Laboratory staff measure out samples and reagents by hand, often several hundred times a day. They need a one-handed, adjustable single-channel air pipette for 200 to 1250 µL. It must be set and read without a battery. The thumb must feel where the measured volume ends, then push on to expel the last drop. The used tip must come off without being touched.

The pipette takes the standard 1000 µL tip in its extended length. The tip's mouth is Ø7.4 mm, narrowing by 0.07 mm per mm, and its collar is Ø8.4 × 10 mm. It sits 9 mm deep on the standard cone, which is Ø6.8 mm at the end and widens by 0.07 mm per mm over 13 mm.

The outside is wiped with 70% ethanol. Parts that aerosol can reach must come off without tools for steam cleaning. Use is at 4 to 40 °C. Yearly volume is 20,000.

The maker is a laboratory-instrument firm with machining, plastics moulding, assembly and weighing rooms. Its regular suppliers cover sheet metal, castings, rubber, springs, wire parts, ceramics, electronics, printing and plating.

| Target | Limit |
|---|---|
| Reading | four digits, in µL |
| Setting step | 10 µL or finer |
| Error at 1250 µL, by weighing | at most 10 µL |
| Dial turns over the range | at most 12 |
| Dial torque | at most 45 N mm |
| Thumb travel, rest to fully pressed | at most 21 mm |
| Thumb force, end of measured volume / fully pressed | at most 10 / 30 N |
| Thumb force to eject a tip | at most 20 N |
| Rough use | 40 N on the plunger, 30 N on the cone |
| Length without tip | at most 280 mm |
| Body section, finger rest apart | at most 30 × 40 mm |
| Mass | at most 100 g |
| Steam cleaning of removable parts | 121 °C, 20 min |
| Works cost | at most 30 euros |

## Design

**What the brief loads and limits**

Three things govern the design: 10 µL of error, 21 mm of thumb travel and 100 g. The thumb may press with 40 N, and that force must reach the finger rest without passing through the metering adjustment. Fitting a tip pushes the other way, with up to 30 N.

**1. Bore and thread are chosen together**

- The bore is 10.2 mm, an area of 81.7 mm². With a pitch of 1.25 mm, one turn sweeps 102 µL. I count 100 of these as liquid and leave 2 for the stretch of the air cushion, an estimate to be tested.
- 1250 µL then needs 15.6 mm of stroke, and 3 mm of blow-out makes 18.6 mm.
- A 9 mm bore needs 1277 / 63.6 = 20.1 mm, or 23.1 mm with blow-out, which is too long for the thumb.
- A 12 mm bore shortens the stroke, but 0.02 mm of stop error then costs 2.3 µL instead of 1.6.
- The range takes 10.5 turns. A 1 mm pitch would take 13.1.
- M8 × 1.25 is a stock tap size.

**2. The counter stands beside the plunger**

- An electronic display needs a sensor, a board and power. The cost aim and the ban on batteries exclude it.
- Four digit rings in line with the plunger add 24 mm, plus about 4.7 mm for their supports. The pipette would grow from 253.7 to 282 mm.
- The rings therefore get their own axis, 12 mm in front of the plunger. The body grows in depth, where there is room, and the digits lie close behind the window.
- Gear stages of 40:10 and 20:8 turn the units ring ten times per dial turn.
- Eight-tooth carry pinions pass each ten to the next ring and lock it in between.

**3. One frame holds every metering dimension**

- Two handle halves would put a seam in the grip and split the bearings. Instead, a single frame slides into a one-piece handle, so the mechanism can be checked before it is closed in.
- The frame is PBT-GF30, which takes up little water. The nut's lower face lies 30.7 mm above the calibration axis, and 0.2% of swelling there would cost 0.06 mm, or 5 µL.
- A brass nut is moulded in. The stainless screw rises in it, turned by a hexagon in the drive sleeve.
- The screw's head and a pressed-on ring meet the nut 40 µL beyond the two ends of the range.
- A sprung pawl and 20 notches give 5 µL steps.

**4. Two stops the thumb can tell apart**

- The rod's shoulder rests against the screw's lower end. Pressed down, it meets a stop sleeve, which a preloaded spring holds up against an eccentric pin.
- The return spring has a rate of 70,000 × 0.75⁴ / (8 × 11.75³ × 5) = 0.34 N/mm. It is compressed by 21.7 mm at the first stop and gives 7.4 N. Seal friction, estimated at 0.6 N, makes 8 N.
- The blow-out spring has 1.95 N/mm and 4.8 mm of preload, so the force steps up by 9.4 N.
- After 3 mm the sleeve lands on the spring seat. What the springs leave of the thumb's 40 N goes into the frame there, and the eccentric only ever carries the spring.
- The eccentric's throw of 0.4 mm over ±60° moves the first stop by ±0.35 mm, or ±28 µL. A flat key turns it through a capped port.

**5. The lower part unscrews as a closed unit**

- The piston only rests against the rod, so the cylinder comes off with piston and spring inside. A hand-tight ring keeps them there.
- The cylinder is PVDF, which stands steam and ethanol. It holds about 6 cm³ of plastic; in steel it would weigh some 37 g more and break the mass limit.
- The bore is moulded with stock and reamed parallel. A draft of 0.5° over its 24.7 mm would change the diameter by 0.43 mm, the whole press of the seal's lip.
- A porous filter wedges in a taper in the cone and keeps splashes out.

**6. Ejection has its own button**

- A third stage on the plunger would bring thumb travel to 23.6 mm. A separate hood pushes a Ø2 link beside the mechanism instead.
- The link pushes a sleeve over the cylinder. The sleeve's Ø7.9 bore catches the tip's Ø8.4 collar.
- The sleeve starts 0.7 mm above the seated collar and travels 5 mm.

**7. Processes at 20,000 a year**

| Pieces | Process | What it asks of the shape |
|---|---|---|
| Handle, frame, sleeves, collar, caps, hood, window, retainer, spring seat, cushion | injection moulding | draft, even walls, slides for side openings |
| Gears, rings, pawl, eccentric | precision moulding | backlash, cored hubs, gates off running faces |
| Cylinder, piston, drive sleeve | moulding, then reaming, tapping, grooving or broaching | stock only where accuracy counts |
| Screw, nut, stop ring | turning from bar | thread relief, true end faces |
| Rod, link, shaft, carry pin | cold heading from wire; the link's groove is then turned | small collars; thinner knurled ends where they pass a bore |
| Piston seal | rubber moulding | no parting line on the lip |
| Badge, window mask | stamping and cutting | flat film |

PA6 gears run against POM ones, since unlike plastics wear less in mesh. One ring tool serves three digit rings, and one pinion tool serves all three carries.

Bought: filter, O-ring 4 × 1 and two 2 × 6 thread-forming screws. The four steel springs are coiled to order.

**8. Order of assembly**

1. Run the screw into the frame's nut and press on the stop ring from below. Add rod and stop sleeve, then O-ring and eccentric from the front, then blow-out spring and seat.
2. Set in the rings, push the shaft down through them, place the carry pinions and press in their pin.
3. With screw and reading matched, fit counter pinion, idler, drive sleeve, pawl and click spring. Add the ejector link and its spring.
4. Put the cushion in the handle, slide the handle over the frame and fasten it with the two screws. Bond mask and window.
5. Fit hood, collar, plunger sleeve and button cap.
6. Load the cylinder with spring and greased piston, close it with the retainer and screw it on.
7. Snap on the ejector sleeve and push in the filter. Test for leaks, calibrate by weighing, then fit port cap and badge.

**9. Check against the brief**

| Target | Verdict |
|---|---|
| Reading, step | met: four rings, 5 µL; their digits are still to be printed on |
| Error at 1250 µL | not shown: PVDF grows about 0.013% per degree, so from 20 to 40 °C the bore alone adds about 7 µL; the errors over 4 to 40 °C must be summed, then weighed |
| Dial turns | met: 10.5 |
| Dial torque | to be tested; estimate 36 N mm at 1000 µL, about 40 at 200 |
| Thumb travel | met: 18.6 mm at 1250 µL, 19.1 mm at the dial's end stop |
| Thumb forces | to be tested; 8 and 24 N with the estimated seal friction |
| Ejection force | to be tested; estimate 18 N |
| 40 N and 30 N | to be tested |
| Tip fit | cone made to the standard; grip to be tested |
| Length | met: 253 mm at 1250 µL, 254 mm at the dial's end stop |
| Body section | met: about 27 × 35 mm, at the hood |
| Mass | met: 90 g |
| Steam and ethanol | sleeve and cylinder come off by hand; materials chosen for it; to be tested |
| Hundreds of strokes a day | not shown; spring fatigue to be worked out, seal wear to be cycled |
| Works cost | not costed; prices and tool shares to be added up against 30 euros; served by moulded bodies, headed wire parts, shared tools and no electronics |

Trade-offs, and what they leave open:

- Calibration shifts every volume by the same amount. A bore 0.02 mm off costs 5 µL at 1250 but only 0.8 at 200, so the reamer must hold size.
- At 1250 µL the return spring lifts the piston with only 2.1 N. A seal that runs dry could make it stick, so its dry drag must be measured; if that comes near 2.1 N, the spring needs more preload.
- Tip forces depend on friction, and the estimate may be wrong by a factor of two. Ejection could then take 33 N, not the 20 allowed, and the hood would need a lever.
- The two small screws carry the whole thumb load from frame to handle, 20 N each. Bearing stress and creep in the plastic round them are to be worked out before release.
- The filter must come out before steam cleaning, and the handle cannot go in. Whether the buyer agrees to replace the filter instead of steaming it is still to be asked.

design.py (build123d, millimetres) builds the pieces and their assembly, and ends with product, the parts list, where each made piece names the folder of its shop programs. Its other words: bodies: what moves as one, the first standing still; joins: how the copies of a body hold; joints: a tree, each at 0 in the pose drawn; holds_by: the pair that keeps a setting, or hand, or load; stops: copies that meet at the end of a range; couples: gears, screws, belts and cables; followers: pushed along until they touch; springs: their two ends; order: each copy with the way it comes from, and how far; show: about six seconds of the product at work; stands: false if it is held, hung or bolted down; prop: only held or worked on; pushed: stays until it is moved on; limbs: a latch, tab or flap that bends as part of its piece; yearly: how many are made in a year; spec: the ratings, loads, sizes and flows of such a product. Part 1 of 2:

FILE: design.py
"""Adjustable single-channel air pipette, 200 to 1250 microlitres, set to 1000."""
from math import acos, asin, atan2, cos, degrees, hypot, radians, sin, sqrt, tan

from build123d import *


# Heights (_Z) count from the filter's end; the window faces -y and the hook +y.
DRAFT = 0.6
LEAN = tan(radians(DRAFT))

# Metering: a turn sweeps 102 microlitres, of which the stretch of the air cushion takes 2
BORE, PITCH, PER_TURN = 10.2, 1.25, 100
LEAST, SETTING, MOST, SPARE = 200, 1000, 1250, 40  # the stops lie SPARE beyond the range, for tolerances and calibration
STROKE = SETTING / PER_TURN * PITCH
RISE, FALL = (MOST + SPARE - SETTING) / PER_TURN * PITCH, (SETTING - LEAST + SPARE) / PER_TURN * PITCH
BLOW_OUT, EJECT = 3, 5

# Lower part; the cone is the standard "tip cone 1000"
CONE_Z, CONE_D, CONE_TAPER, CONE_L = 3, 6.8, 0.07, 13
FILTER_D, FILTER_L = 5, 9
FILTER_SOCKET_D, FILTER_TAPER, FILTER_TAPER_Z, FILTER_FLOOR_Z = FILTER_D + 0.1, 0.07, 6.7, FILTER_L + 1  # the filter wedges in a taper, short of the floor
SLEEVE_Z, SLEEVE_BORE, SLEEVE_TOP_Z = 12.7, 7.9, 114
BORE_Z, BORE_TOP_Z, SPRING_Z, SOCKET_Z, THREAD_TOP_Z, CYLINDER_TOP_Z, CYLINDER_THREAD = 72.6, 97.3, 98.4, 120.5, 126.4, 129.4, 17
SEAL_Z, PISTON_HEAD_Z, PISTON_HEAD_H, ROD_Z, LAND_D = 90.8, 121.7, 1.1, 121.7, BORE - 0.2
SEAL_BORE, SEAL_H, SEAL_LIP_D = 5.8, 4.5, BORE + 0.4
CYLINDER_FLANGE_D, RETAINER_D, RETAINER_THREAD, RETAINER_PITCH, RETAINER_TAP, RETAINER_L, RETAINER_RIM = 18.6, 15.7, 14, 0.75, 4, 2.8, 2.6

# Disposable tip: the standard "tip 1000", in the extended length that holds 1250 microlitres
TIP_BORE, TIP_SEAT, TIP_COLLAR_D, TIP_COLLAR_H, TIP_L = 7.4, 9, 8.4, 10, 101
TIP_WALL, TIP_NOSE_BORE, TIP_NOSE_L, TIP_ORIFICE = 0.45, 5, 41, 0.8
TIP_Z, TIP_AWAY = CONE_Z + TIP_SEAT, 130
LIFT = TIP_L - TIP_Z  # the filter's end above the tip's, which is on the floor

# Handle: round at the back about the plunger, round at the front about a line NOSE before it
HANDLE_Z, NECK_Z, NOSE = 103.3, 216, 9.5
SHELL_R, SHELL_TAPER, ROOM_R, ROOM_TAPER = 11.4, 0.3, 10.05, 0.52
MOUTH_R, MOUTH_Y = 50, 2
GRIP_ROWS = [(100, 11.8, 12.1), (120, 11.7, 11.8), (140, 11.6, 11.3), (160, 11.5, 11.3), (180, 11.4, 11.5), (202, 11.3, 11.2)]  # height, front and back radius
GRIP_EDGE = [(-9.7, 99), (-10.7, 135), (-10.7, 168), (-9.2, 181), (-3.5, 192), (3, 197), (13, 200)]
RIPPLE_Z, RIPPLE_PITCH, RIPPLE_SHIFT, RIPPLE_RS = 137, 9, 0.8, (10.9, 10.8, 10.8, 10.9, 11, 11.1, 11)
HOOK_ROWS = [(2, 213.6, 0, 17, 4.2), (7, 213.6, 0, 17, 4.2), (12.5, 213.9, 0, 17, 3.8), (18, 214.2, 0, 17, 3.4), (23, 214.1, 7, 17, 3.2), (27.5, 212.9, 28, 17, 3.2),
             (30.4, 209.9, 60, 17, 3.2), (31.3, 206.2, 84, 15.4, 3.2), (31.4, 203.2, 90, 12, 3.1), (31.3, 201, 92, 8, 2.7), (31.2, 199.8, 92, 3.8, 1.8)]  # y, z, droop, width, thickness
WINDOW_Z, WINDOW_W, WINDOW_H, WINDOW_R, WINDOW_T, LEDGE = 158.3, 9.5, 23, 10.05, 1, 0.6
MASK_T, APERTURE_W, APERTURE_H = 0.15, 4.4, 3
PORT_Z, PORT_W, PORT_H, PORT_Y = 139.8, 5.4, 8.4, -19.95
BADGE_Z, BADGE_Y, BADGE_X, BADGE_W, BADGE_L, BADGE_T = 152.4, -4.9, 11, 7.6, 38.5, 0.5
FIXING_Y, FIXING_ZS, FIXING_D, FIXING_L = -4.1, (157, 166), 2, 6
DECK_Z, DECK, WELL_Z, FLOOR_Z = 204.6, 2.2, 201.8, 200

# Ejector
HOOD_R, HOOD_ROOM_R, HOOD_FOOT_Z, HOOD_TOP_Z, HOOD_CROWN_R, HOOD_WALL = 13.3, 11.3, 192, 217, 46, 1.8
HOOD_EDGE, HOOD_END = [(-25, 192.7), (-18, 198.9), (-10, 204.6), (-1, 209.4)], (1.1, 212.4)
HOOD_RIBS = [(208, 0.8), (204.8, 0.9), (201.6, 1.2), (198.4, 2.4)]  # height, and how far its centre lies forward
LINK_AT, LINK_D, LINK_Z, LINK_TOP_Z, LINK_KNURL, HOOD_BOSS_Z = (6.85, -11.1), 2, SLEEVE_TOP_Z, 211, 9, 197
FORK_W, FORK_H, GROOVE_AT, GROOVE_W, GROOVE_D, GROOVE_FLANK = 3, 9.5, 7.7, 1.1, 1.35, 0.25
GUIDE_AT, GUIDE_D, CUSHION_D, CUSHION_Z, CUSHION_H = (0, -15.2), 4, 7.2, DECK_Z - 0.8, 1.8

# Collar and plunger
COLLAR_D, COLLAR_TOP_Z, FLUTES = 20, 226.8, 12
KNOB = NECK_Z - WELL_Z
PLUNGER_D, PLUNGER_Z, CAP_Z, CAP_D, CAP_RIM, CAP_SPIGOT_D = 14, 220, 244, 19.2, 4, 11.3
ROD_D, ROD_TOP_Z, ROD_KNURL_D, ROD_KNURL, SHOULDER_D, SHOULDER_H = 3, 237, 2.6, 6, 6, 1.5

# Frame and volume screw
LOW_SHELF_Z, HIGH_SHELF_Z, SHELF, VENT_Z, VENT_D = 133, 170.5, 2.5, 152, 2
SEAT_Z, SEAT_H, SEAT_FLOOR, SEAT_THREAD, SEAT_AF = 132.3, 4, 1.5, 14, 8
NUT_D, NUT_H, NUT_GROOVE_D, NUT_GROOVE_W, NUT_GROOVE_AT = 11, 6.5, 10, 1.6, 2.4
SCREW_D, SCREW_BORE, SCREW_CHAMFER, RELIEF_D, RELIEF_W = 8, 3.1, 0.5, 6.3, 2.5
STOP_RING_D, STOP_RING_H, SPIGOT_D, SPIGOT_H, SPIGOT_PRESS = 9, 2.8, 6, 3, 0.04
SCREW_L = FALL + NUT_H + RISE + SPIGOT_H
HEAD_AF, HEAD_D, HEAD_H, HEAD_BORE, HEAD_PLAY = 10, 11, 6.5, 3.5, 0.04
NUT_TOP_Z = HIGH_SHELF_Z + NUT_H
SHOULDER_Z = NUT_TOP_Z + FALL - SCREW_L
STOP_Z, STOP_FLANGE, SKIRT_Z = SHOULDER_Z - SHOULDER_H - STROKE, 1.9, SEAT_Z + SEAT_FLOOR + BLOW_OUT
FOOT_Z, FOOT_D, GEAR_Z, JOURNAL_Z, PRONG_Z, PRONG_SPAN, PRONG_W, GATE_AT = 180.5, 13.8, 182.5, FLOOR_Z - 0.3, 206.9, 8.4, 4, (0, 5.6)
SOCKET_L = NUT_TOP_Z + FALL + RISE + HEAD_H + 0.3 - FOOT_Z
PLAY = 0.1  # of the bearings of gears, rings and eccentric

# Calibration: an eccentric behind the port sets the first stop, by 28 microlitres each way
THROW, SWING, ECCENTRIC_D, ECCENTRIC_PIN_D, ECCENTRIC_Y, ECCENTRIC_HEAD_D = 0.4, 60, 4.2, 2.8, -15.4, 5.2
O_RING_BORE, O_RING_CORD, GLAND_D, GLAND_L = 4, 1, 5.8, 1.4

# Counter: 40:10 and 20:8 turn the units ring ten times a turn of the collar
MODULE, DRIVE_TEETH, IDLER_TEETH, PINION_TEETH = 0.4, 40, (10, 20), 8
RING_MODULE, RING_TEETH, CARRY_TEETH, SHIFT = 0.5, 20, 8, 0.3
BACKLASH = {MODULE: 0.06, RING_MODULE: 0.14}
RING_Z, RING_PITCH, RING_R, HUB_Z, BAND_Z, LOCK_Z, CARRY_Z = 146.3, 6, 5.3, 1.25, 1.4, 3.5, 4.7
BRACKET_Z, BRACKET, PIVOT_H = RING_Z + HUB_Z, 2.2, 1.7
COUNTER_Y, SHAFT_D, KNURL_D, SHAFT_KNURL, SHAFT_Z, SHAFT_TOP_Z = 12, 2, 1.7, 2.9, BRACKET_Z + PIVOT_H + 0.2, 176.3
CARRY_ANGLE, CARRY_PIN_D, CARRY_HEAD_D = 164, 1.2, 2
IDLER_Z, IDLER_AXLE_D, IDLER_STEP_D, IDLER_STEP_H, IDLER_FACE, IDLER_H = 177.5, 1.7, 2.2, 1.6, 2.7, 7.5
PINION_HUB, PINION_HUB_D, DRIVE_FACE = 4.3, 4.4, 3

# Click: a sprung pawl in a star wheel on the drive sleeve, 5 microlitres a notch
CLICK_AT, CLICK_Z, CLICK_H, CLICK_LINE, CLICK_HUB_D, CLICK_PEG = (-3, -15.3), 186, 3, 7.85, 4.2, 2.2
CLICKS, CLICK_R, CLICK_ROOT_R, CLICK_NOSE_R = 20, 8.3, 7.1, 0.3
CLICK_LEVER, CLICK_BACK, CLICK_SEAT = 4.8, 0.8, 6  # the spring's place along the pawl, and its two ends


def polar(radius, angle):
    return Vector(radius * cos(radians(angle)), radius * sin(radians(angle)))


def meshed(turn, teeth, mate_teeth, bearing):
    """How a gear is turned that meshes with one turned by `turn`, and lies from it along `bearing`."""
    return bearing + 180 - (180 - (bearing - turn) * teeth) / mate_teeth


COUNTER_AT = Vector(0, -COUNTER_Y)
FIRST_CENTRES, SECOND_CENTRES = MODULE * (DRIVE_TEETH + IDLER_TEETH[0]) / 2, MODULE * (IDLER_TEETH[1] + PINION_TEETH) / 2
IDLER_ANGLE = -90 - degrees(acos((COUNTER_Y**2 + FIRST_CENTRES**2 - SECOND_CENTRES**2) / (2 * COUNTER_Y * FIRST_CENTRES)))
IDLER_AT = polar(FIRST_CENTRES, IDLER_ANGLE)
CARRY_AT = COUNTER_AT + polar(RING_MODULE * (RING_TEETH + CARRY_TEETH) / 2, CARRY_ANGLE)
CARRY_DRAFT = (abs(CARRY_AT.X) - 1.4) * LEAN  # what the bracket's faces have fallen back by at the carry pin
CLICK_ARM = sqrt(hypot(*CLICK_AT) ** 2 - CLICK_LINE**2)
CLICK_TURN = degrees(atan2(-CLICK_AT[1], -CLICK_AT[0]) - atan2(CLICK_LINE, CLICK_ARM))
PAWL = Location((*CLICK_AT, 0), (0, 0, CLICK_TURN))
CLICK_SPRING_ENDS = [PAWL * Location((CLICK_LEVER, -y, CLICK_Z + CLICK_H / 2), (-90, 0, 0)) for y in (CLICK_SEAT, CLICK_BACK)]
ECCENTRIC = Location((0, ECCENTRIC_Y, PORT_Z), (90, 0, 0))
DRIVE_TURN = CLICK_TURN - 90
IDLER_TURN = meshed(DRIVE_TURN, DRIVE_TEETH, IDLER_TEETH[0], IDLER_ANGLE)
PINION_TURN = meshed(IDLER_TURN, IDLER_TEETH[1], PINION_TEETH, degrees(atan2(-COUNTER_Y - IDLER_AT.Y, -IDLER_AT.X)))
RING_TURN = CARRY_ANGLE + 18  # at 0, just past the carry

# Coil springs: wire, outside diameter, active coils, free and fitted length
RETURN_SPRING = (0.75, 12.5, 5, 32.5, PISTON_HEAD_Z - SPRING_Z)
BLOW_OUT_SPRING = (0.8, 7.2, 7, 19, STOP_Z - STOP_FLANGE - SEAT_Z - SEAT_FLOOR)
CLICK_SPRING = (0.5, 3.6, 5, 6.8, CLICK_SEAT - CLICK_BACK)
EJECTOR_SPRING = (0.4, 3.2, 22, 30, HOOD_BOSS_Z - HIGH_SHELF_Z - SHELF)


def shell_r(z):
    return SHELL_R - (z - HANDLE_Z) * tan(radians(SHELL_TAPER))


def room_r(z):
    return ROOM_R - (z - HANDLE_Z) * tan(radians(ROOM_TAPER))


def column_r(z):
    return STOP_RING_D / 2 + 0.3 + (HIGH_SHELF_Z - z) * tan(radians(ROOM_TAPER))


def section(*points):
    """Half section of a round piece, from (radius, height) points."""
    return Face(Wire.make_polygon([(r, 0, z) for r, z in points]))


def oval(z, front, back=None):
    """The handle's outline at a height: two arcs, NOSE apart, and their tangents."""
    back = back or front
    lean = degrees(asin((front - back) / NOSE))
    a, b = Vector(0, -NOSE) + polar(front, lean), polar(back, lean)
    c, d = Vector(-b.X, b.Y), Vector(-a.X, a.Y)
    edges = [Edge.make_line(a, b), Edge.make_three_point_arc(b, (0, back), c), Edge.make_line(c, d), Edge.make_three_point_arc(d, (0, -NOSE - front), a)]
    return Pos(0, 0, z) * Face(Wire(edges))


def gear(z, module, teeth, shift, addendum=1):
    """Involute outline at a height, with a tooth on +x."""
    pitch = module * teeth / 2
    base, tip, root = pitch * cos(radians(20)), pitch + module * (addendum + shift), pitch + module * (shift - 1.25)
    involute = lambda r: degrees(tan(acos(base / r)) - acos(base / r))
    half = lambda r: 90 / teeth + degrees((module * shift * tan(radians(20)) - BACKLASH[module] / 4) / pitch) + involute(pitch) - involute(max(r, base))
    flank = [max(base, root), (max(base, root) + tip) / 2, tip]
    edges = []
    for at in (k * 360 / teeth for k in range(teeth)):
        for side in (-1, 1):
            edges.append(Edge.make_three_point_arc(*(polar(r, at + side * half(r)) for r in flank)))
            if root < base:
                edges.append(Edge.make_line(polar(root, at + side * half(base)), polar(base, at + side * half(base))))
        edges.append(Edge.make_line(polar(tip, at - half(tip)), polar(tip, at + half(tip))))
        edges.append(Edge.make_line(polar(root, at + half(root)), polar(root, at + 360 / teeth - half(root))))
    return Face(Wire(edges)).moved(Pos(0, 0, z))


def peg(at, z0, z1, d, taper=DRAFT):
    """A drafted pin or core pin of diameter d at z0, narrowing toward z1."""
    return Pos(*tuple(at)[:2]) * Solid.revolve(section((0, z0), (d / 2, z0), (d / 2 - abs(z1 - z0) * tan(radians(taper)), z1), (0, z1)), 360, Axis.Z)


def mouth(lift=0):
    """What lies below the handle's arched lower end."""
    with BuildPart() as below:
        with BuildSketch(Plane.YZ):
            with Locations((0, HANDLE_Z + lift)):
                Rectangle(120, 60)
            with Locations((MOUTH_Y, HANDLE_Z + lift + MOUTH_R)):
                Circle(MOUTH_R, mode=Mode.SUBTRACT)
            with Locations((MOUTH_Y, HANDLE_Z + lift)):
                Rectangle(60, 40, align=Align.MIN, mode=Mode.SUBTRACT)
        extrude(amount=40, both=True)
    return below.part


def fixings():
    return [Location((BADGE_X, FIXING_Y, z), (0, 90, 0)) for z in FIXING_ZS]


def handle_room():  # the room for the frame, up to the deck and round the collar's well
    with BuildPart() as room:
        extrude(oval(HANDLE_Z - 2, room_r(HANDLE_Z - 2)), DECK_Z - DECK - HANDLE_Z + 2, taper=ROOM_TAPER)
        add(peg((0, 0), DECK_Z, FLOOR_Z, 20.6), mode=Mode.SUBTRACT)
        # two ribs seat the frame's upper shelf, and a third keeps the click pawl down
        for at, size, z in (((0, 10), (5, 3), HIGH_SHELF_Z + SHELF), ((0, -19.1), (1.6, 3), HIGH_SHELF_Z + SHELF), ((-3.6, -17.5), (1.3, 4), CLICK_Z + CLICK_H + 0.3)):
            with BuildSketch(Plane.XY.offset(DECK_Z - DECK)), Locations(at):
                Rectangle(*size)
            extrude(amount=z - DECK_Z + DECK, taper=ROOM_TAPER, mode=Mode.SUBTRACT)
    return room.part


def over_deck():
    """What lies over the handle's front, which is stepped down for the hood."""
    with BuildPart() as over:
        with BuildSketch(Plane.YZ):
            Polygon((-50, DECK_Z), (-12, DECK_Z), (-4, 209), (-1, 209), (-0.5, 250), (-50, 250), align=None)
        extrude(amount=50, both=True)
    return over.part


def make_hook():
    with BuildPart() as hook:
        for y, z, droop, width, thick in HOOK_ROWS:
            with BuildSketch(Plane((0, y, z), x_dir=(1, 0, 0), z_dir=(0, cos(radians(droop)), -sin(radians(droop))))):
                x, edge = width / 2 - 0.38 * thick, 0.4 * thick
                with BuildLine():
                    for side in (1, -1):
                        ThreePointArc((side * x, side * edge), (0, side * thick / 2), (-side * x, side * edge))
                        ThreePointArc((side * x, -edge), (side * width / 2, 0), (side * x, edge))
                make_face()
        loft()
    return hook.part


def make_grip():
    """The raised, rippled panel round the back of the handle."""
    with BuildPart() as grip:
        loft([oval(*row) for row in GRIP_ROWS])
        with BuildSketch(Plane.YZ):
            with BuildLine():
                Spline(*GRIP_EDGE)
                Polyline(GRIP_EDGE[-1], (GRIP_EDGE[-1][0], GRIP_EDGE[0][1]), GRIP_EDGE[0])
            make_face()
        extrude(amount=15, both=True, mode=Mode.INTERSECT)
    return grip.part


def pane(radius, thickness, margin=0.1):
    """A piece of the handle's round front, as large as the window less a margin."""
    with BuildPart() as piece:
        with BuildSketch():
            Circle(radius + thickness)
            Circle(radius, mode=Mode.SUBTRACT)
            Rectangle(WINDOW_W - 2 * margin, 20, align=(Align.CENTER, Align.MAX), mode=Mode.INTERSECT)
        extrude(amount=WINDOW_H / 2 - margin, both=True)
    return piece.part


def make_handle():
    with BuildPart() as handle:
        extrude(oval(HANDLE_Z - 2, shell_r(HANDLE_Z - 2)), NECK_Z - HANDLE_Z + 2, taper=SHELL_TAPER)
        add(make_grip())
        add(mouth(), mode=Mode.SUBTRACT)
        fillet([edge for edge in handle.edges().filter_by(GeomType.BSPLINE) if edge.bounding_box().max.Z < HANDLE_Z + 8], 0.6)
        with BuildSketch(Plane.XZ.offset(RIPPLE_SHIFT)):  # hollows across the back, which run out toward the sides
            with Locations(*((r + RIPPLE_SHIFT + 4.4, RIPPLE_Z + k * RIPPLE_PITCH) for k, r in enumerate(RIPPLE_RS))):
                Circle(4.4)
        revolve(axis=Axis((0, -RIPPLE_SHIFT, 0), (0, 0, 1)), revolution_arc=180, mode=Mode.SUBTRACT)
        with BuildPart(mode=Mode.SUBTRACT):
            add(over_deck())
            add(peg((0, 0), DECK_Z - 1, NECK_Z + 1, 2 * shell_r(DECK_Z) - 0.2), mode=Mode.SUBTRACT)
        add(make_hook())
        add(handle_room(), mode=Mode.SUBTRACT)
        # the collar's well, the ejector's holes and the cushion's pocket
        add(peg((0, 0), NECK_Z, WELL_Z, 17.5), mode=Mode.SUBTRACT)
        add([peg((0, 0), WELL_Z + 1, WELL_Z - 3, 10.25, 0), peg(LINK_AT, 210, 200, 4.2, 0), peg(GUIDE_AT, 210, 200, GUIDE_D + 0.3, 0), peg(GUIDE_AT, CUSHION_Z, 210, CUSHION_D, 0)], mode=Mode.SUBTRACT)
        # window and calibration port, each with a rebate
        add(Pos(0, -NOSE, WINDOW_Z) * pane(WINDOW_R, 3, 0), mode=Mode.SUBTRACT)
        with BuildSketch(Plane.XZ.offset(-PORT_Y)), Locations((0, PORT_Z)):
            Ellipse(PORT_W / 2, PORT_H / 2)
        extrude(amount=4, mode=Mode.SUBTRACT)
        with BuildSketch(Plane.XZ.offset(16)):
            with Locations((0, WINDOW_Z)):
                Rectangle(WINDOW_W - 2 * LEDGE, WINDOW_H - 2 * LEDGE)
            with Locations((0, PORT_Z)):
                Ellipse(PORT_W / 2 - LEDGE, PORT_H / 2 - LEDGE)
        extrude(amount=6, mode=Mode.SUBTRACT)
        with BuildSketch(Plane.YZ.offset(BADGE_X)), Locations((BADGE_Y, BADGE_Z)):
            SlotOverall(BADGE_L + 0.4, BADGE_W + 0.4, rotation=90)
        extrude(amount=2, mode=Mode.SUBTRACT)
        with Locations(*fixings()):
            CounterSinkHole(FIXING_D / 2 + 0.1, FIXING_D, depth=3, counter_sink_angle=90)
    return handle.part


def make_window():
    return pane(WINDOW_R + MASK_T, WINDOW_T)


def make_window_mask():  # black film, adhesive on both sides, that seals the window all round and shows one digit of each ring
    with BuildPart() as mask:
        add(pane(WINDOW_R, MASK_T))
        with BuildSketch(Plane.XZ), GridLocations(0, RING_PITCH, 1, 4):
            Rectangle(APERTURE_W, APERTURE_H)
        extrude(amount=SHELL_R, mode=Mode.SUBTRACT)
    return mask.part


def make_calibration_cap():
    x, y, end = PORT_W / 2 - LEDGE, PORT_H / 2 - LEDGE, 0.1 - PORT_H / 2
    with BuildPart() as cap:
        for z, more in ((0, -0.05), (-0.75, -0.05), (-1, 0.2), (-2, -0.15)):  # two legs with ramped beads, which bow the cap as they go in or out
            with BuildSketch(Plane.XY.offset(z)):
                Ellipse(x + more, y + more)
        loft(ruled=True)
        Box(1.6, 20, 20, mode=Mode.INTERSECT)
        Box(20, 2 * y - 1.5, 20, mode=Mode.SUBTRACT)
        with BuildSketch():
            Ellipse(PORT_W / 2 - 0.1, -end)
        extrude(amount=0.8)
        with BuildSketch(Plane.YZ):  # the lower end is undercut for a nail or blade
            Polygon((end, 0), (end + 0.6, 0), (end + 0.3, 0.4), (end + 0.3, 0.8), (end, 0.8), align=None)
        extrude(amount=2, both=True, mode=Mode.SUBTRACT)
    return cap.part


def make_badge():
    with BuildPart() as badge:
        with BuildSketch():
            SlotOverall(BADGE_L, BADGE_W, rotation=90)
        extrude(amount=BADGE_T)
    return badge.part


def crown(drop=0):
    """What lies below the hood's top, which falls toward the thumb."""
    return Solid.make_cylinder(HOOD_CROWN_R - drop, 40, Plane.YZ.offset(-20).shift_origin((-20, 0, HOOD_TOP_Z - HOOD_CROWN_R)))


def under_hood():
    """What lies below the hood's slanting lower edge."""
    with BuildPart() as below:
        with BuildSketch(Plane.YZ):
            with BuildLine():
                edge = Spline(*HOOD_EDGE)
                TangentArc(edge @ 1, HOOD_END, tangent=edge % 1)
                Polyline(HOOD_END, (50, HOOD_END[1]), (50, 150), (-50, 150), (-50, HOOD_EDGE[0][1]), HOOD_EDGE[0])
            make_face()
        extrude(amount=50, both=True)
    return below.part


def hood_room():
    with BuildPart() as room:
        extrude(oval(HOOD_FOOT_Z, HOOD_ROOM_R), 30, taper=DRAFT)
        add(crown(HOOD_WALL), mode=Mode.INTERSECT)
        add(peg((0, 0), HOOD_FOOT_Z, HOOD_FOOT_Z + 50, 2 * HOOD_ROOM_R + 0.2))
    return room.part


def make_ejector_button():
    foot = HOOD_FOOT_Z
    with BuildPart() as hood:
        extrude(oval(foot, HOOD_R), 30, taper=1)
        add(crown(), mode=Mode.INTERSECT)
        fillet(hood.edges().filter_by_position(Axis.Z, 209, 220), 2.5)
        for z, forward in HOOD_RIBS:
            with Locations((0, -NOSE - forward, z)):
                Torus(HOOD_R - (z - foot) * tan(radians(1)) - forward + 0.4 - 0.8, 0.8, rotation=(0, 0, 90))
        add(under_hood(), mode=Mode.SUBTRACT)
        with BuildSketch(Plane.YZ):  # the arms' rounded ends
            with BuildLine():
                ThreePointArc(HOOD_END, (0.4, 215.6), (-1.8, HOOD_TOP_Z + 0.3))
                Polyline((-1.8, HOOD_TOP_Z + 0.3), (20, HOOD_TOP_Z + 0.3), (20, HOOD_END[1]), HOOD_END)
            make_face()
        extrude(amount=20, both=True, mode=Mode.SUBTRACT)
        add(hood_room(), mode=Mode.SUBTRACT)
        # guide post with its shoulder for the cushion, the link's boss, and a rib between them
        with BuildPart():
            add([peg(GUIDE_AT, 216, CUSHION_Z + CUSHION_H + EJECT, CUSHION_D - 0.4), peg(GUIDE_AT, 212, 199, GUIDE_D + 0.1), peg(LINK_AT, 216, HOOD_BOSS_Z, 4)])
            with BuildSketch(Plane.XY.offset(CUSHION_Z + CUSHION_H + EJECT + 0.2)):
                SlotArc(Edge.make_line(GUIDE_AT, LINK_AT), 1.4)
            extrude(amount=5)
            add(crown(1), mode=Mode.INTERSECT)
        add([peg(LINK_AT, HOOD_BOSS_Z, LINK_TOP_Z - LINK_KNURL, LINK_D + 0.12), peg(LINK_AT, HOOD_BOSS_Z, LINK_TOP_Z, KNURL_D - 0.02, 0)], mode=Mode.SUBTRACT)
    return hood.part


def make_ejector_cushion():  # softens the end of the ejector's stroke
    with BuildPart() as cushion:
        revolve(section((GUIDE_D / 2 + 0.2, 0), (CUSHION_D / 2 + 0.05, 0), (CUSHION_D / 2 + 0.05, CUSHION_H), (GUIDE_D / 2 + 0.2, CUSHION_H)))
    return cushion.part


def make_ejector_link(grooved=True):  # a groove for the sleeve's fork, a collar as upper stop, and a thinner, knurled end for the hood
    r, neck, end, collar, top = LINK_D / 2, GROOVE_D / 2, KNURL_D / 2, LOW_SHELF_Z - LINK_Z, LINK_TOP_Z - LINK_Z
    groove = [(r, GROOVE_AT - GROOVE_FLANK), (neck, GROOVE_AT), (neck, GROOVE_AT + GROOVE_W), (r, GROOVE_AT + GROOVE_W + GROOVE_FLANK)]
    with BuildPart() as link:
        revolve(section((0, 0), (r - 0.2, 0), (r, 0.4), *(groove if grooved else ()), (r, collar - 1.2), (1.8, collar - 1.2), (1.8, collar), (r, collar),
                        (r, top - LINK_KNURL - 0.4), (end, top - LINK_KNURL), (end, top - 0.4), (end - 0.2, top), (0, top)))
    return link.part


def make_ejector_sleeve():
    r, top = SLEEVE_BORE / 2, SLEEVE_TOP_Z
    with BuildPart() as sleeve:
        # the shoe that closes the handle's lower end
        extrude(oval(top, room_r(top) - 0.25), HANDLE_Z - 2 - top, taper=DRAFT)
        add(mouth(0.2), mode=Mode.SUBTRACT)
        with BuildPart(mode=Mode.SUBTRACT):
            extrude(oval(top, room_r(top) - 1.45), HANDLE_Z - 2 - top, taper=DRAFT)
            add(mouth(1.7), mode=Mode.SUBTRACT)
            with BuildSketch(Plane.XY.offset(top)), Locations((LINK_AT[0] - FORK_W / 2, LINK_AT[1])):  # the fork's pedestal
                Rectangle(6, 6.4, align=(Align.MIN, Align.CENTER))
            extrude(amount=HANDLE_Z - top, taper=-DRAFT, mode=Mode.SUBTRACT)
        revolve(section((0, SLEEVE_Z), (5, SLEEVE_Z), (5.4, SLEEVE_Z + 0.4), (6.8, 67), (8.3, 71.7), (9.1, 105.4), (0, 105.4)))
        revolve(section((0, SLEEVE_Z), (r, SLEEVE_Z), (4.3, 16), (5.65, 67.5), (7.15, 72.5), (8, 108), (0, 108)), mode=Mode.SUBTRACT)
        with BuildSketch(Plane((*LINK_AT, top), x_dir=(0, 1, 0), z_dir=(1, 0, 0))):  # a fork that snaps into the link's groove, and pulls off at about 18 N
            slot, bead = LINK_D / 2 + 0.05, GROOVE_D / 2 + 0.02
            Polygon((slot, 0), (slot + 2, 0), (slot + 1.15, FORK_H), (slot + 0.25, FORK_H), (bead, GROOVE_AT + 0.6), (bead, GROOVE_AT + 0.05), (slot, GROOVE_AT + 0.05 - GROOVE_FLANK), align=None)
            mirror(about=Plane.YZ)
        extrude(amount=FORK_W / 2, both=True)
    return sleeve.part


def cylinder_room(stock=0):  # retainer's thread, spring chamber, lead-in, bore (moulded with stock, and reamed parallel), air passage and filter socket
    socket, thread, r, top = FILTER_SOCKET_D / 2, RETAINER_THREAD / 2, BORE / 2, CYLINDER_TOP_Z
    end = [(6.68, top)] if stock else [(thread, top), (thread, top - RETAINER_TAP), (6.64, top - RETAINER_TAP)]
    taper = [(socket - (FILTER_FLOOR_Z - FILTER_TAPER_Z) * FILTER_TAPER / 2, FILTER_FLOOR_Z), (socket, FILTER_TAPER_Z)]
    return Solid.revolve(section((0, top), *end, (6.34, SPRING_Z), (SEAL_LIP_D / 2 + 0.35, SPRING_Z), (r - stock / 10, BORE_TOP_Z), (r - stock, BORE_Z),
                                 (r - 0.29, BORE_Z - 0.1), (r - 0.3, BORE_Z - 0.9), (3.7, BORE_Z - 4.1), (2, FILTER_FLOOR_Z), *taper, (socket, CONE_Z), (0, CONE_Z)), 360, Axis.Z)


def make_cylinder(stock=0):
    r, flange, thread = CONE_D / 2, CYLINDER_FLANGE_D / 2, CYLINDER_THREAD / 2
    cone = [(0, CONE_Z), (r - 0.25, CONE_Z), (r + 0.01, CONE_Z + 0.3), (r + CONE_L * CONE_TAPER / 2, CONE_Z + CONE_L)]  # tip cone 1000
    barrel = [(5.3, BORE_Z - 4.6), (6.5, BORE_Z - 0.8), (6.8, SPRING_Z - 3.5), (7.35, SPRING_Z - 1), (7.6, SOCKET_Z - 2), (flange, SOCKET_Z - 2), (flange, SOCKET_Z)]
    neck = [(thread, SOCKET_Z), (thread, THREAD_TOP_Z - 0.6), (RETAINER_D / 2, THREAD_TOP_Z), (RETAINER_D / 2, CYLINDER_TOP_Z), (0, CYLINDER_TOP_Z)]
    with BuildPart() as cylinder:
        revolve(section(*cone, *barrel, *neck))
        add(cylinder_room(stock), mode=Mode.SUBTRACT)
    return cylinder.part


def make_piston(stock=0):  # the seal's groove is moulded with stock, and turned; the land stays in the bore; the head takes the spring and centres on the rod's end
    land, groove, h, head, rod = LAND_D / 2, SEAL_BORE / 2, SEAL_H / 2, PISTON_HEAD_Z - SEAL_Z, ROD_Z - SEAL_Z
    nose = [(0, 1), (1.4, 1), (1.5, -h - 1), (groove + 0.3, -h - 1), (groove + 0.8, -h - 0.4)]
    seat = [(groove + 0.8, stock - h), (groove + stock, stock - h), (groove + stock, h - stock), (land - 0.2 - stock / 2, h - stock)]
    stem = [(land, h + 0.4), (land, h + 1.8), (1.9, h + 2.2), (1.9, head - 1.8), (5.3, head - 1.2), (5.4, head)]
    with BuildPart() as piston:
        revolve(section(*nose, *seat, *stem, (6.2, head), (6.2, head + PISTON_HEAD_H), (2.3, head + PISTON_HEAD_H), (ROD_D / 2 - 0.2, rod), (0, rod)))
    return piston.part


def make_piston_retainer():  # a screw ring with a fluted rim, which keeps the piston in the cylinder when that is unscrewed
    r, rim = RETAINER_THREAD / 2, RETAINER_D / 2
    with BuildPart() as retainer:
        revolve(section((5.4, -RETAINER_L), (r, -RETAINER_L), (r, 0), (rim, 0), (rim, RETAINER_RIM), (6.1, RETAINER_RIM)))
        with PolarLocations(rim + 0.7, FLUTES, start_angle=15):
            Cylinder(1.1, RETAINER_RIM, align=(Align.CENTER, Align.CENTER, Align.MIN), mode=Mode.SUBTRACT)
    return retainer.part


def slab(low, high, lean):
    """What lies between two heights, opening toward both sides by `lean`, for draft."""
    rise = 30 * lean
    with BuildPart() as between:
        with BuildSketch(Plane.XZ):
            Polygon((0, low), (30, low - rise), (30, high + rise), (0, high), (-30, high + rise), (-30, low - rise), align=None)
        extrude(amount=40, both=True)
    return between.part


def counter_bay():  # the room between the frame's shelves
    return slab(LOW_SHELF_Z + SHELF, HIGH_SHELF_Z, LEAN)


def frame_bore():  # the cylinder's socket, the spring seat's thread and the stop sleeve's guide
    socket, seat, top = CYLINDER_THREAD / 2, SEAT_THREAD / 2, SEAT_Z + SEAT_H
    return Solid.revolve(section((0, SOCKET_Z), (socket, SOCKET_Z), (socket, THREAD_TOP_Z), (8.1, THREAD_TOP_Z + 0.3), (8.03, SEAT_Z), (seat, SEAT_Z), (seat, top),
                                 (column_r(top), top), (column_r(HIGH_SHELF_Z), HIGH_SHELF_Z), (4.15, HIGH_SHELF_Z), (4.15, NUT_TOP_Z), (0, NUT_TOP_Z)), 360, Axis.Z)


def make_frame():  # a column for cylinder, first stop and nut, with two shelves and a bracket for the counter
    low, high, seat, boss, foot = LOW_SHELF_Z + SHELF, HIGH_SHELF_Z + SHELF, SEAT_Z + SEAT_H, NUT_TOP_Z - 0.3, (FOOT_D + PLAY) / 2
    with BuildPart() as frame:
        extrude(oval(low, room_r(low) - 0.1), -SHELF, taper=1)
        extrude(oval(HIGH_SHELF_Z, room_r(HIGH_SHELF_Z) - 0.1), SHELF, taper=1)
        add(counter_bay(), mode=Mode.SUBTRACT)
        revolve(section((0, SOCKET_Z), (9.45, SOCKET_Z), (9.58, LOW_SHELF_Z + 1), (8.3, LOW_SHELF_Z + 1), (8.3, seat + 0.6), (6.3, seat + 1.8), (6.3, high - 1), (8.15, high - 1), (8.1, boss), (0, boss)))
        with BuildPart():  # bearing and thrust face for the drive sleeve's foot, open toward the idler
            revolve(section((5.8, boss), (8.1, boss), (8, GEAR_Z - 0.2), (foot, GEAR_Z - 0.2), (foot, FOOT_Z), (5.85, FOOT_Z)))
            add(peg(IDLER_AT, GEAR_Z, boss, 9.3), mode=Mode.SUBTRACT)
        with BuildPart():  # bracket under the counter
            with BuildSketch(Plane.XY.offset(BRACKET_Z + 1)):
                Polygon((0, -15), (3.4, -14), (3.8, -3), (-4.5, -3), (-8.6, -8.6), (-8.6, -11.8), align=None)
            extrude(amount=-BRACKET - 2)
            add(slab(BRACKET_Z - BRACKET, BRACKET_Z, -LEAN), mode=Mode.INTERSECT)
        add(peg(COUNTER_AT, BRACKET_Z - 1, BRACKET_Z + PIVOT_H, SHAFT_D, 0))
        with BuildSketch(Plane.XZ.offset(-ECCENTRIC_Y)):  # the eccentric's bearing, on a web between shelf and bracket
            with Locations((0, PORT_Z)):
                Circle(3.8)
            with Locations((0, low - 1)):
                Rectangle(3.6, BRACKET_Z - low, align=(Align.CENTER, Align.MIN))
        extrude(amount=ECCENTRIC_Y + 3)
        for z in FIXING_ZS:
            with BuildSketch(Plane.YZ), Locations((FIXING_Y, z)):
                Circle(2.1)
            extrude(amount=room_r(z + 2), taper=DRAFT)
        # axles of idler and pawl, and the ribbed post with a pocket for the click spring
        add([peg(IDLER_AT, high - 1, IDLER_Z, 3.4), peg(polar(8.2, IDLER_ANGLE), high - 1, boss, 2.2), peg(IDLER_AT, IDLER_Z, IDLER_Z + IDLER_STEP_H, IDLER_STEP_D), peg(IDLER_AT, IDLER_Z, IDLER_Z + IDLER_H, IDLER_AXLE_D)])
        add([peg(CLICK_AT, high - 1, CLICK_Z, CLICK_HUB_D), peg(CLICK_AT, CLICK_Z, CLICK_Z + CLICK_H, CLICK_PEG, 0)])
        for y, size, top in ((CLICK_SEAT + 0.1, (5.8, 2.8), CLICK_Z + CLICK_H + 0.5), (4, (1.8, 2.8), CLICK_Z - 0.8)):
            with BuildPart():
                with BuildSketch(Plane(PAWL).offset(high)), Locations((CLICK_LEVER, -y)):
                    Rectangle(*size)
                extrude(amount=top - high, taper=DRAFT)
                extrude(oval(high, room_r(high) - 0.2), 20, taper=DRAFT, mode=Mode.INTERSECT)
        with BuildSketch(Plane(CLICK_SPRING_ENDS[0])), Locations((0, -2)):
            SlotCenterToCenter(4, CLICK_SPRING[1] + 0.2, rotation=90)
        extrude(amount=2, mode=Mode.SUBTRACT)
        add(frame_bore(), mode=Mode.SUBTRACT)
        add([ECCENTRIC * peg((0, 0), 0, ECCENTRIC_Y + 3, ECCENTRIC_D + PLAY), ECCENTRIC * peg((0, 0), 0, -GLAND_L, GLAND_D, 0)], mode=Mode.SUBTRACT)
        with BuildSketch(Plane.YZ), Locations((0, VENT_Z)):  # vents the room above the piston
            Circle(VENT_D / 2)
        extrude(amount=7, both=True, mode=Mode.SUBTRACT)
        add(Pos(0, 0, HIGH_SHELF_Z) * make_nut(), mode=Mode.SUBTRACT)
        add([peg(at, HIGH_SHELF_Z, high, d, 0) for at, d in ((COUNTER_AT, SHAFT_D + PLAY), (LINK_AT, LINK_D + 0.25), (CARRY_AT, CARRY_PIN_D + PLAY))], mode=Mode.SUBTRACT)
        add([peg(at, LOW_SHELF_Z, low, d, 0) for at, d in ((LINK_AT, LINK_D + 0.25), (CARRY_AT, CARRY_HEAD_D + 0.6))], mode=Mode.SUBTRACT)
        add(peg(CARRY_AT, BRACKET_Z - BRACKET, BRACKET_Z, CARRY_PIN_D - 0.01, 0), mode=Mode.SUBTRACT)
        with Locations(*fixings()):
            Hole(0.85 * FIXING_D / 2, depth=FIXING_L + 0.6)
    return frame.part


def make_nut():  # insert of the frame
    r, groove, low, high = NUT_D / 2, NUT_GROOVE_D / 2, NUT_GROOVE_AT, NUT_GROOVE_AT + NUT_GROOVE_W
    with BuildPart() as nut:
        revolve(section((SCREW_D / 2, 0), (r, 0), (r, low), (groove, low), (groove, high), (r, high), (r, NUT_H), (SCREW_D / 2, NUT_H)))
    return nut.part


def make_volume_screw():  # its lower end is the plunger's upper stop
    r, spigot, relief, top = SCREW_D / 2, (SPIGOT_D + SPIGOT_PRESS) / 2, SCREW_L - RELIEF_W, SCREW_L + HEAD_H
    with BuildPart() as screw:
        revolve(section((SCREW_BORE / 2, 0), (spigot - 0.2, 0), (spigot, 0.4), (spigot, SPIGOT_H), (r - SCREW_CHAMFER, SPIGOT_H), (r, SPIGOT_H + SCREW_CHAMFER), (r, relief), (RELIEF_D / 2, relief), (RELIEF_D / 2, SCREW_L),
                        (HEAD_D / 2, SCREW_L), (HEAD_D / 2, top), (HEAD_BORE / 2, top), (HEAD_BORE / 2, relief), (SCREW_BORE / 2, relief - 0.12)))
        with BuildSketch():
            RegularPolygon(HEAD_AF / 2, 6, major_radius=False)
        extrude(amount=top, mode=Mode.INTERSECT)
    return screw.part


def make_stop_ring():  # pressed on the screw, it meets the nut at the top of the range as the head does at the bottom
    r = SPIGOT_D / 2
    with BuildPart() as ring:
        revolve(section((r, 0), (STOP_RING_D / 2, 0), (STOP_RING_D / 2, STOP_RING_H), (r + 0.2, STOP_RING_H), (r, STOP_RING_H - 0.2)))
    return ring.part


def make_plunger_rod():  # its shoulder travels between screw and stop sleeve; its knurled end is thinner, to pass the screw's bore
    r, end, shoulder, top = ROD_D / 2, ROD_KNURL_D / 2, SHOULDER_Z - ROD_Z, ROD_TOP_Z - ROD_Z
    with BuildPart() as rod:
        revolve(section((0, 0), (r - 0.3, 0), (r, 0.4), (r, shoulder - SHOULDER_H), (SHOULDER_D / 2, shoulder - SHOULDER_H), (SHOULDER_D / 2, shoulder), (r, shoulder),
                        (r, top - ROD_KNURL - 0.5), (end, top - ROD_KNURL), (end, top - 0.5), (end - 0.25, top), (0, top)))
    return rod.part


def stop_room():  # for the blow-out spring and the rod
    skirt, r = SKIRT_Z - STOP_Z, ROD_D / 2 + 0.3
    return Solid.revolve(section((0, skirt), (3.85, skirt), (3.73, -STOP_FLANGE), (r, -STOP_FLANGE), (r, 0), (0, 0)), 360, Axis.Z)


def stop_slot(depth):  # its round lower end cradles the eccentric's pin
    width, length = ECCENTRIC_PIN_D + 0.5, BLOW_OUT + THROW
    with BuildPart() as slot:
        with BuildSketch(Plane.XZ), Locations((THROW, PORT_Z - STOP_Z + (width - ECCENTRIC_PIN_D + length) / 2)):
            SlotCenterToCenter(length, width, rotation=90)
        extrude(amount=depth)
    return slot.part


def make_stop_sleeve():  # a cup over the blow-out spring, which holds it up against the eccentric; its ridge is the first stop and its skirt the second
    top, skirt = -0.3, SKIRT_Z - STOP_Z
    with BuildPart() as stop:
        revolve(section((0, top), (column_r(STOP_Z) - 0.08, top), (column_r(SKIRT_Z) - 0.08, skirt), (0, skirt)))
        Box(SHOULDER_D + 0.6, 1.8, 1, align=(Align.CENTER, Align.CENTER, Align.MAX))
        add([stop_room(), stop_slot(6)], mode=Mode.SUBTRACT)
    return stop.part


def make_spring_seat():  # preloads the blow-out spring; a deep 8 mm socket passes over the rod and drives its hexagon
    r = SEAT_THREAD / 2
    with BuildPart() as seat:
        revolve(section((0, 0), (r, 0), (r, SEAT_H - 0.4), (r - 0.4, SEAT_H), (5.4, SEAT_H), (5.3, SEAT_FLOOR), (0, SEAT_FLOOR)))
        with BuildSketch():
            RegularPolygon(SEAT_AF / 2, 6, major_radius=False)
        extrude(amount=-3)
        Hole(ROD_D / 2 + 0.12)
    return seat.part


def make_drive_sleeve(broached=True):  # journal, gear, star wheel, a parallel hexagon for the screw and prongs for the collar
    teeth, journal, floor, barb, x = GEAR_Z - FOOT_Z, JOURNAL_Z - FOOT_Z, WELL_Z + 0.2 - FOOT_Z, PRONG_Z - FOOT_Z, PRONG_SPAN / 2
    with BuildPart() as sleeve:
        extrude(gear(teeth, MODULE, DRIVE_TEETH, -SHIFT), DRIVE_FACE)
        with BuildSketch(Plane.XY.offset(teeth + DRIVE_FACE)) as star:
            Polygon(*(polar(CLICK_R if k % 2 else CLICK_ROOT_R, k * 180 / CLICKS) for k in range(2 * CLICKS)), align=None)
            fillet(star.vertices().sort_by_distance((0, 0, 0))[CLICKS:], CLICK_NOSE_R)
        extrude(amount=CLICK_H + 0.8)
        revolve(section((0, 0), (FOOT_D / 2, 0), (FOOT_D / 2, teeth + DRIVE_FACE), (6.75, journal), (5.02, journal), (4.98, floor), (0, floor)))
        with BuildSketch(Plane.XZ):
            Polygon((x - 1.1, floor), (x, floor), (x, barb), (x + 0.4, barb), (x + 0.4, barb + 0.3), (x - 0.2, barb + 1.6), (x - 1, barb + 1.6), align=None)
            mirror(about=Plane.YZ)
        extrude(amount=PRONG_W / 2, both=True)
        with BuildSketch():
            RegularPolygon(HEAD_AF / 2 - 0.05, 6, major_radius=False)
        extrude(amount=SOCKET_L + 0.5, taper=ROOM_TAPER, mode=Mode.SUBTRACT)
        if broached:
            with BuildSketch():
                RegularPolygon((HEAD_AF + HEAD_PLAY) / 2, 6, major_radius=False)
            extrude(amount=SOCKET_L, mode=Mode.SUBTRACT)
        add([peg((0, 0), 0, floor, ROD_D + 0.5, 0), peg(GATE_AT, 0, 0.3, 1.9, 20)], mode=Mode.SUBTRACT)  # for the rod, and a recess for the gate's stub
    return sleeve.part


def make_volume_collar():
    foot = WELL_Z + 0.2
    knob, top, boss, r = KNOB, COLLAR_TOP_Z - foot, PRONG_Z - 0.2 - foot, COLLAR_D / 2
    with BuildPart() as collar:
        revolve(section((0, 0), (8.45, 0), (8.63, knob), (r + 0.1, knob), (r - 0.05, top - 0.6), (r - 0.6, top), (7.42, top), (7.15, 1.8), (5.6, 1.8), (5.55, boss), (0, boss)))
        with PolarLocations(r + 3.55, FLUTES, start_angle=15), Locations((0, 0, knob)):
            Cone(4, 4.2, top - knob, align=(Align.CENTER, Align.CENTER, Align.MIN), mode=Mode.SUBTRACT)
        Box(PRONG_SPAN + 0.1, PRONG_W + 0.15, 2 * boss, mode=Mode.SUBTRACT)  # slot for the drive sleeve's prongs
    return collar.part


def make_plunger_sleeve():  # inside, a boss for the rod and a bead for the cap, ramped both ways so that it strips off its core
    r, top, rod, grip = PLUNGER_D / 2, CAP_Z - PLUNGER_Z, ROD_TOP_Z - PLUNGER_Z, ROD_KNURL_D / 2 - 0.03
    with BuildPart() as sleeve:
        revolve(section((5.9, 0), (r - 0.2, 0), (r + 0.05, top), (5.97, top), (5.7, top - 0.7), (5.7, top - 1), (5.97, top - 1.5), (5.9, rod + 1.2), (0, rod + 1.2), (0, rod), (grip, rod),
                        (grip, rod - ROD_KNURL), (ROD_D / 2 + 0.1, rod - ROD_KNURL - 0.5), (2.5, rod - ROD_KNURL - 0.5), (2.65, rod), (5.7, rod)))
    return sleeve.part


def make_button_cap():
    r, rim, spigot = PLUNGER_D / 2 + 0.05, CAP_D / 2, CAP_SPIGOT_D / 2
    with BuildPart() as cap:
        with BuildSketch(Plane.XZ):
            with BuildLine():
                ThreePointArc((r, 0), (r + 0.8, 2.1), (rim, CAP_RIM))
                Line((rim, CAP_RIM), (rim - 0.1, 4.6))
                TangentArc((1, 6.1), (rim - 0.1, 4.6), tangent=(1, 0))
                Polyline((1, 6.1), (0, 6.1), (0, 3.8), (4.65, 3.8), (4.8, -3.2), (spigot - 0.1, -3.2), (spigot + 0.3, -1.9), (spigot + 0.3, -1.5), (spigot, -0.95), (spigot, 0), (r, 0))  # barbed spigot
            make_face()
        revolve(axis=Axis.Z)
    return cap.part

def make_click_pawl():  # a stiff lever with a chisel nose, and a spigot for its spring
    tip, spigot = CLICK_LINE - CLICK_ROOT_R + 0.2, CLICK_SPRING[1] - 2 * CLICK_SPRING[0] - 0.3
    with BuildPart() as pawl:
        with BuildSketch() as outline:
            Polygon((0, -CLICK_BACK), (CLICK_LEVER + 2.2, -CLICK_BACK), (CLICK_ARM - 2, -2), (CLICK_ARM + 1, -2), (CLICK_ARM + 1, -0.75), (CLICK_ARM, tip), (CLICK_ARM - 1, -0.75), (5.5, 1.6), (0, 1.6), align=None)
            fillet(outline.vertices().sort_by_distance((CLICK_ARM, tip, 0))[0], CLICK_NOSE_R)
            Circle(CLICK_HUB_D / 2)
            Circle((CLICK_PEG + PLAY) / 2, mode=Mode.SUBTRACT)
        extrude(amount=CLICK_H)
        add(Location((CLICK_LEVER, 0, CLICK_H / 2), (90, 0, 0)) * peg((0, 0), CLICK_BACK, CLICK_SEAT - 1.7, spigot, 6))
    return pawl.part


def make_idler_gear():  # cluster between drive sleeve and counter pinion, kept down by the sleeve's foot
    with BuildPart() as idler:
        extrude(gear(0, MODULE, IDLER_TEETH[1], -SHIFT), IDLER_FACE)
        extrude(gear(IDLER_FACE, MODULE, IDLER_TEETH[0], SHIFT, 0.9), IDLER_H - IDLER_FACE)
        add([peg((0, 0), 0, IDLER_H, IDLER_AXLE_D + PLAY), peg((0, 0), 0, IDLER_STEP_H + 0.2, IDLER_STEP_D + PLAY)], mode=Mode.SUBTRACT)
    return idler.part


def make_counter_pinion():  # drives the counter shaft
    with BuildPart() as pinion:
        add(peg((0, 0), PINION_HUB, 0.4, PINION_HUB_D))
        extrude(gear(PINION_HUB, MODULE, PINION_TEETH, SHIFT, 0.85), 2.9)
        add(peg((0, 0), 0, SHAFT_TOP_Z - HIGH_SHELF_Z - SHELF, KNURL_D - 0.02, 0), mode=Mode.SUBTRACT)
    return pinion.part


def make_digit_ring(units=False):
    teeth = gear(0, RING_MODULE, RING_TEETH, -SHIFT).rotate(Axis.Z, 180 / RING_TEETH)
    root, top = RING_MODULE * (RING_TEETH / 2 - SHIFT - 1.25), RING_PITCH - 0.1
    with BuildPart() as ring:
        # two carry teeth, and the locking rim with its notch between them; tips and rim lie on one circle
        with BuildSketch(Plane.XY.offset(LOCK_Z)):
            add(teeth)
            Polygon((0, 0), polar(8, -17), polar(8, 17), align=None, mode=Mode.INTERSECT)
            Circle(RING_R, mode=Mode.INTERSECT)
        extrude(amount=top - LOCK_Z)
        with BuildSketch(Plane.XY.offset(LOCK_Z)):
            Circle(RING_R)
            Polygon((0, 0), polar(8, -9), polar(8, 9), align=None, mode=Mode.SUBTRACT)
        extrude(amount=CARRY_Z - LOCK_Z)
        add([peg((0, 0), LOCK_Z, top, 2 * root + 0.04, 0), peg((0, 0), HUB_Z if units else 0, RING_PITCH, 3.7, 0)])
        with BuildSketch(Plane.XY.offset(BAND_Z)):  # the band, with a tick for each digit
            Circle(RING_R)
            with PolarLocations(RING_R + 0.35, 10, start_angle=270 - RING_TURN):
                Rectangle(1, 0.4, mode=Mode.SUBTRACT)
        extrude(amount=LOCK_Z - BAND_Z)
        if units:  # pressed on the shaft, it turns on the frame's pivot
            Hole(KNURL_D / 2 - 0.01)
            add(peg((0, 0), 0, SHAFT_Z - RING_Z, SHAFT_D + PLAY, 0), mode=Mode.SUBTRACT)
        else:
            extrude(teeth.moved(Pos(0, 0, 0.1)), BAND_Z - 0.1)
            Hole((SHAFT_D + PLAY) / 2)
        revolve(section((1.95, -0.1), (3.3, -0.1), (3.2, 4.6), (2.05, 4.6)), mode=Mode.SUBTRACT)
    return ring.part


def make_carry_pinion():  # stands on its hub; every other tooth reaches down to the locking rim
    long, short = LOCK_Z + 0.3 - HUB_Z, CARRY_Z + 0.3 - HUB_Z
    with BuildPart() as pinion:
        extrude(gear(long, RING_MODULE, CARRY_TEETH, SHIFT, 0.75), RING_PITCH - long)
        with BuildSketch():
            with PolarLocations(0, CARRY_TEETH // 2):
                Polygon((0, 0), polar(4, -22), polar(4, 22), align=None)
            Circle(1.5, mode=Mode.SUBTRACT)
        extrude(amount=short, mode=Mode.SUBTRACT)
        add(peg((0, 0), 0, long, 2.8, 0))
        Hole((CARRY_PIN_D + PLAY) / 2)
    return pinion.part


def make_calibration_eccentric():  # slotted for a flat key; its wings meet the frame's shelf, its pin holds the stop sleeve
    end, wing = -ECCENTRIC_Y - column_r(PORT_Z), 0.8
    with BuildPart() as eccentric:
        add([peg((0, 0), 0, 3.3, ECCENTRIC_HEAD_D), peg((0, 0), 0, 0.1 - end, ECCENTRIC_D), peg((THROW, 0), 0, -1.2 - end, ECCENTRIC_PIN_D, 0)])
        with BuildSketch():
            SlotCenterToCenter(2 * (PORT_Z - LOW_SHELF_Z - SHELF - wing) / sin(radians(SWING)), 2 * wing)
        extrude(amount=1.5)
        with Locations((0, 0, 3.3)):
            Box(0.9, 6, 3.2, mode=Mode.SUBTRACT)
    return eccentric.part


def make_o_ring():  # brakes the eccentric
    with BuildPart() as ring:
        Torus((O_RING_BORE + O_RING_CORD) / 2, O_RING_CORD / 2)
    return ring.part


def make_counter_shaft():  # carries the rings; its knurled ends are thinner, to pass their bores
    r, end, top = SHAFT_D / 2, KNURL_D / 2, SHAFT_TOP_Z - SHAFT_Z
    half = [(0, 0), (end - 0.15, 0), (end, 0.25), (end, SHAFT_KNURL), (r, SHAFT_KNURL + 0.3)]
    with BuildPart() as shaft:
        revolve(section(*half, *((x, top - z) for x, z in reversed(half))))
    return shaft.part


def make_carry_pin():  # carries the three carry pinions; its head lies under the frame's bracket
    top, r = HIGH_SHELF_Z + SHELF - BRACKET_Z + BRACKET, CARRY_PIN_D / 2
    with BuildPart() as pin:
        revolve(section((0, -0.7), (CARRY_HEAD_D / 2, -0.7), (CARRY_HEAD_D / 2, 0), (r, 0), (r, top - 0.3), (r - 0.15, top), (0, top)))
    return pin.part


def make_spring(wire, outer, coils, free, fitted):
    with BuildPart() as spring:
        revolve(section((outer / 2 - wire, 0), (outer / 2, 0), (outer / 2, fitted), (outer / 2 - wire, fitted)))
    return spring.part


def make_frame_screw():  # lies under the badge
    r = FIXING_D / 2
    with BuildPart() as screw:
        revolve(section((0, -FIXING_L), (r - 0.3, -FIXING_L), (r, 0.6 - FIXING_L), (r, -r), (2 * r, 0), (0, 0)))
        with PolarLocations(0, 2, angular_range=180):
            Box(2, 0.5, 1.8, mode=Mode.SUBTRACT)
    return screw.part


def make_piston_seal():  # greased; drawn free, 0.25 into the groove and 0.2 into the bore, on which its lip presses with 1.6 N
    r, lip, h = SEAL_BORE / 2 - 0.25, SEAL_LIP_D / 2, SEAL_H / 2
    with BuildPart() as seal:
        revolve(section((r, -h), (r + 0.85, -h), (r + 0.9, h - 0.9), (lip - 0.85, -h), (lip, -h), (lip, 0.25 - h), (r + 1.6, h), (r, h)))
    return seal.part


def make_cone_filter():
    with BuildPart() as plug:
        Cylinder(FILTER_D / 2, FILTER_L, align=(Align.CENTER, Align.CENTER, Align.MIN))
        chamfer(plug.edges().filter_by(GeomType.CIRCLE), 0.3)
    return plug.part


def make_tip():  # drawn free, so that the cone stands into its collar by the press
    collar, mouth, throat, nose, end = TIP_COLLAR_D / 2, TIP_BORE / 2, (TIP_BORE - CONE_L * CONE_TAPER) / 2, TIP_NOSE_BORE / 2, TIP_ORIFICE / 2
    inside = [(mouth, 0), (throat, -CONE_L), (nose, TIP_NOSE_L - TIP_L), (end, -TIP_L)]  # tip 1000
    outside = [(end + 0.3, -TIP_L), (nose + TIP_WALL, TIP_NOSE_L - TIP_L), (throat + TIP_WALL + 0.1, -TIP_COLLAR_H), (collar, -TIP_COLLAR_H), (collar, 0)]
    with BuildPart() as tip:
        revolve(section(*inside, *outside))
    return tip.part


def spot(x, y, z):
    return [x, y, z + LIFT]


def place(z, at=(0, 0), turn=0):
    return Location(spot(*tuple(at)[:2], z), (0, 0, turn))


if __name__ == "__main__":
    ring, carry, screw = make_digit_ring(), make_carry_pinion(), make_frame_screw()
    assembly = Compound(children=[
        place(0) * make_handle(),  # Handle-1
        place(0) * make_frame(),  # Frame-1
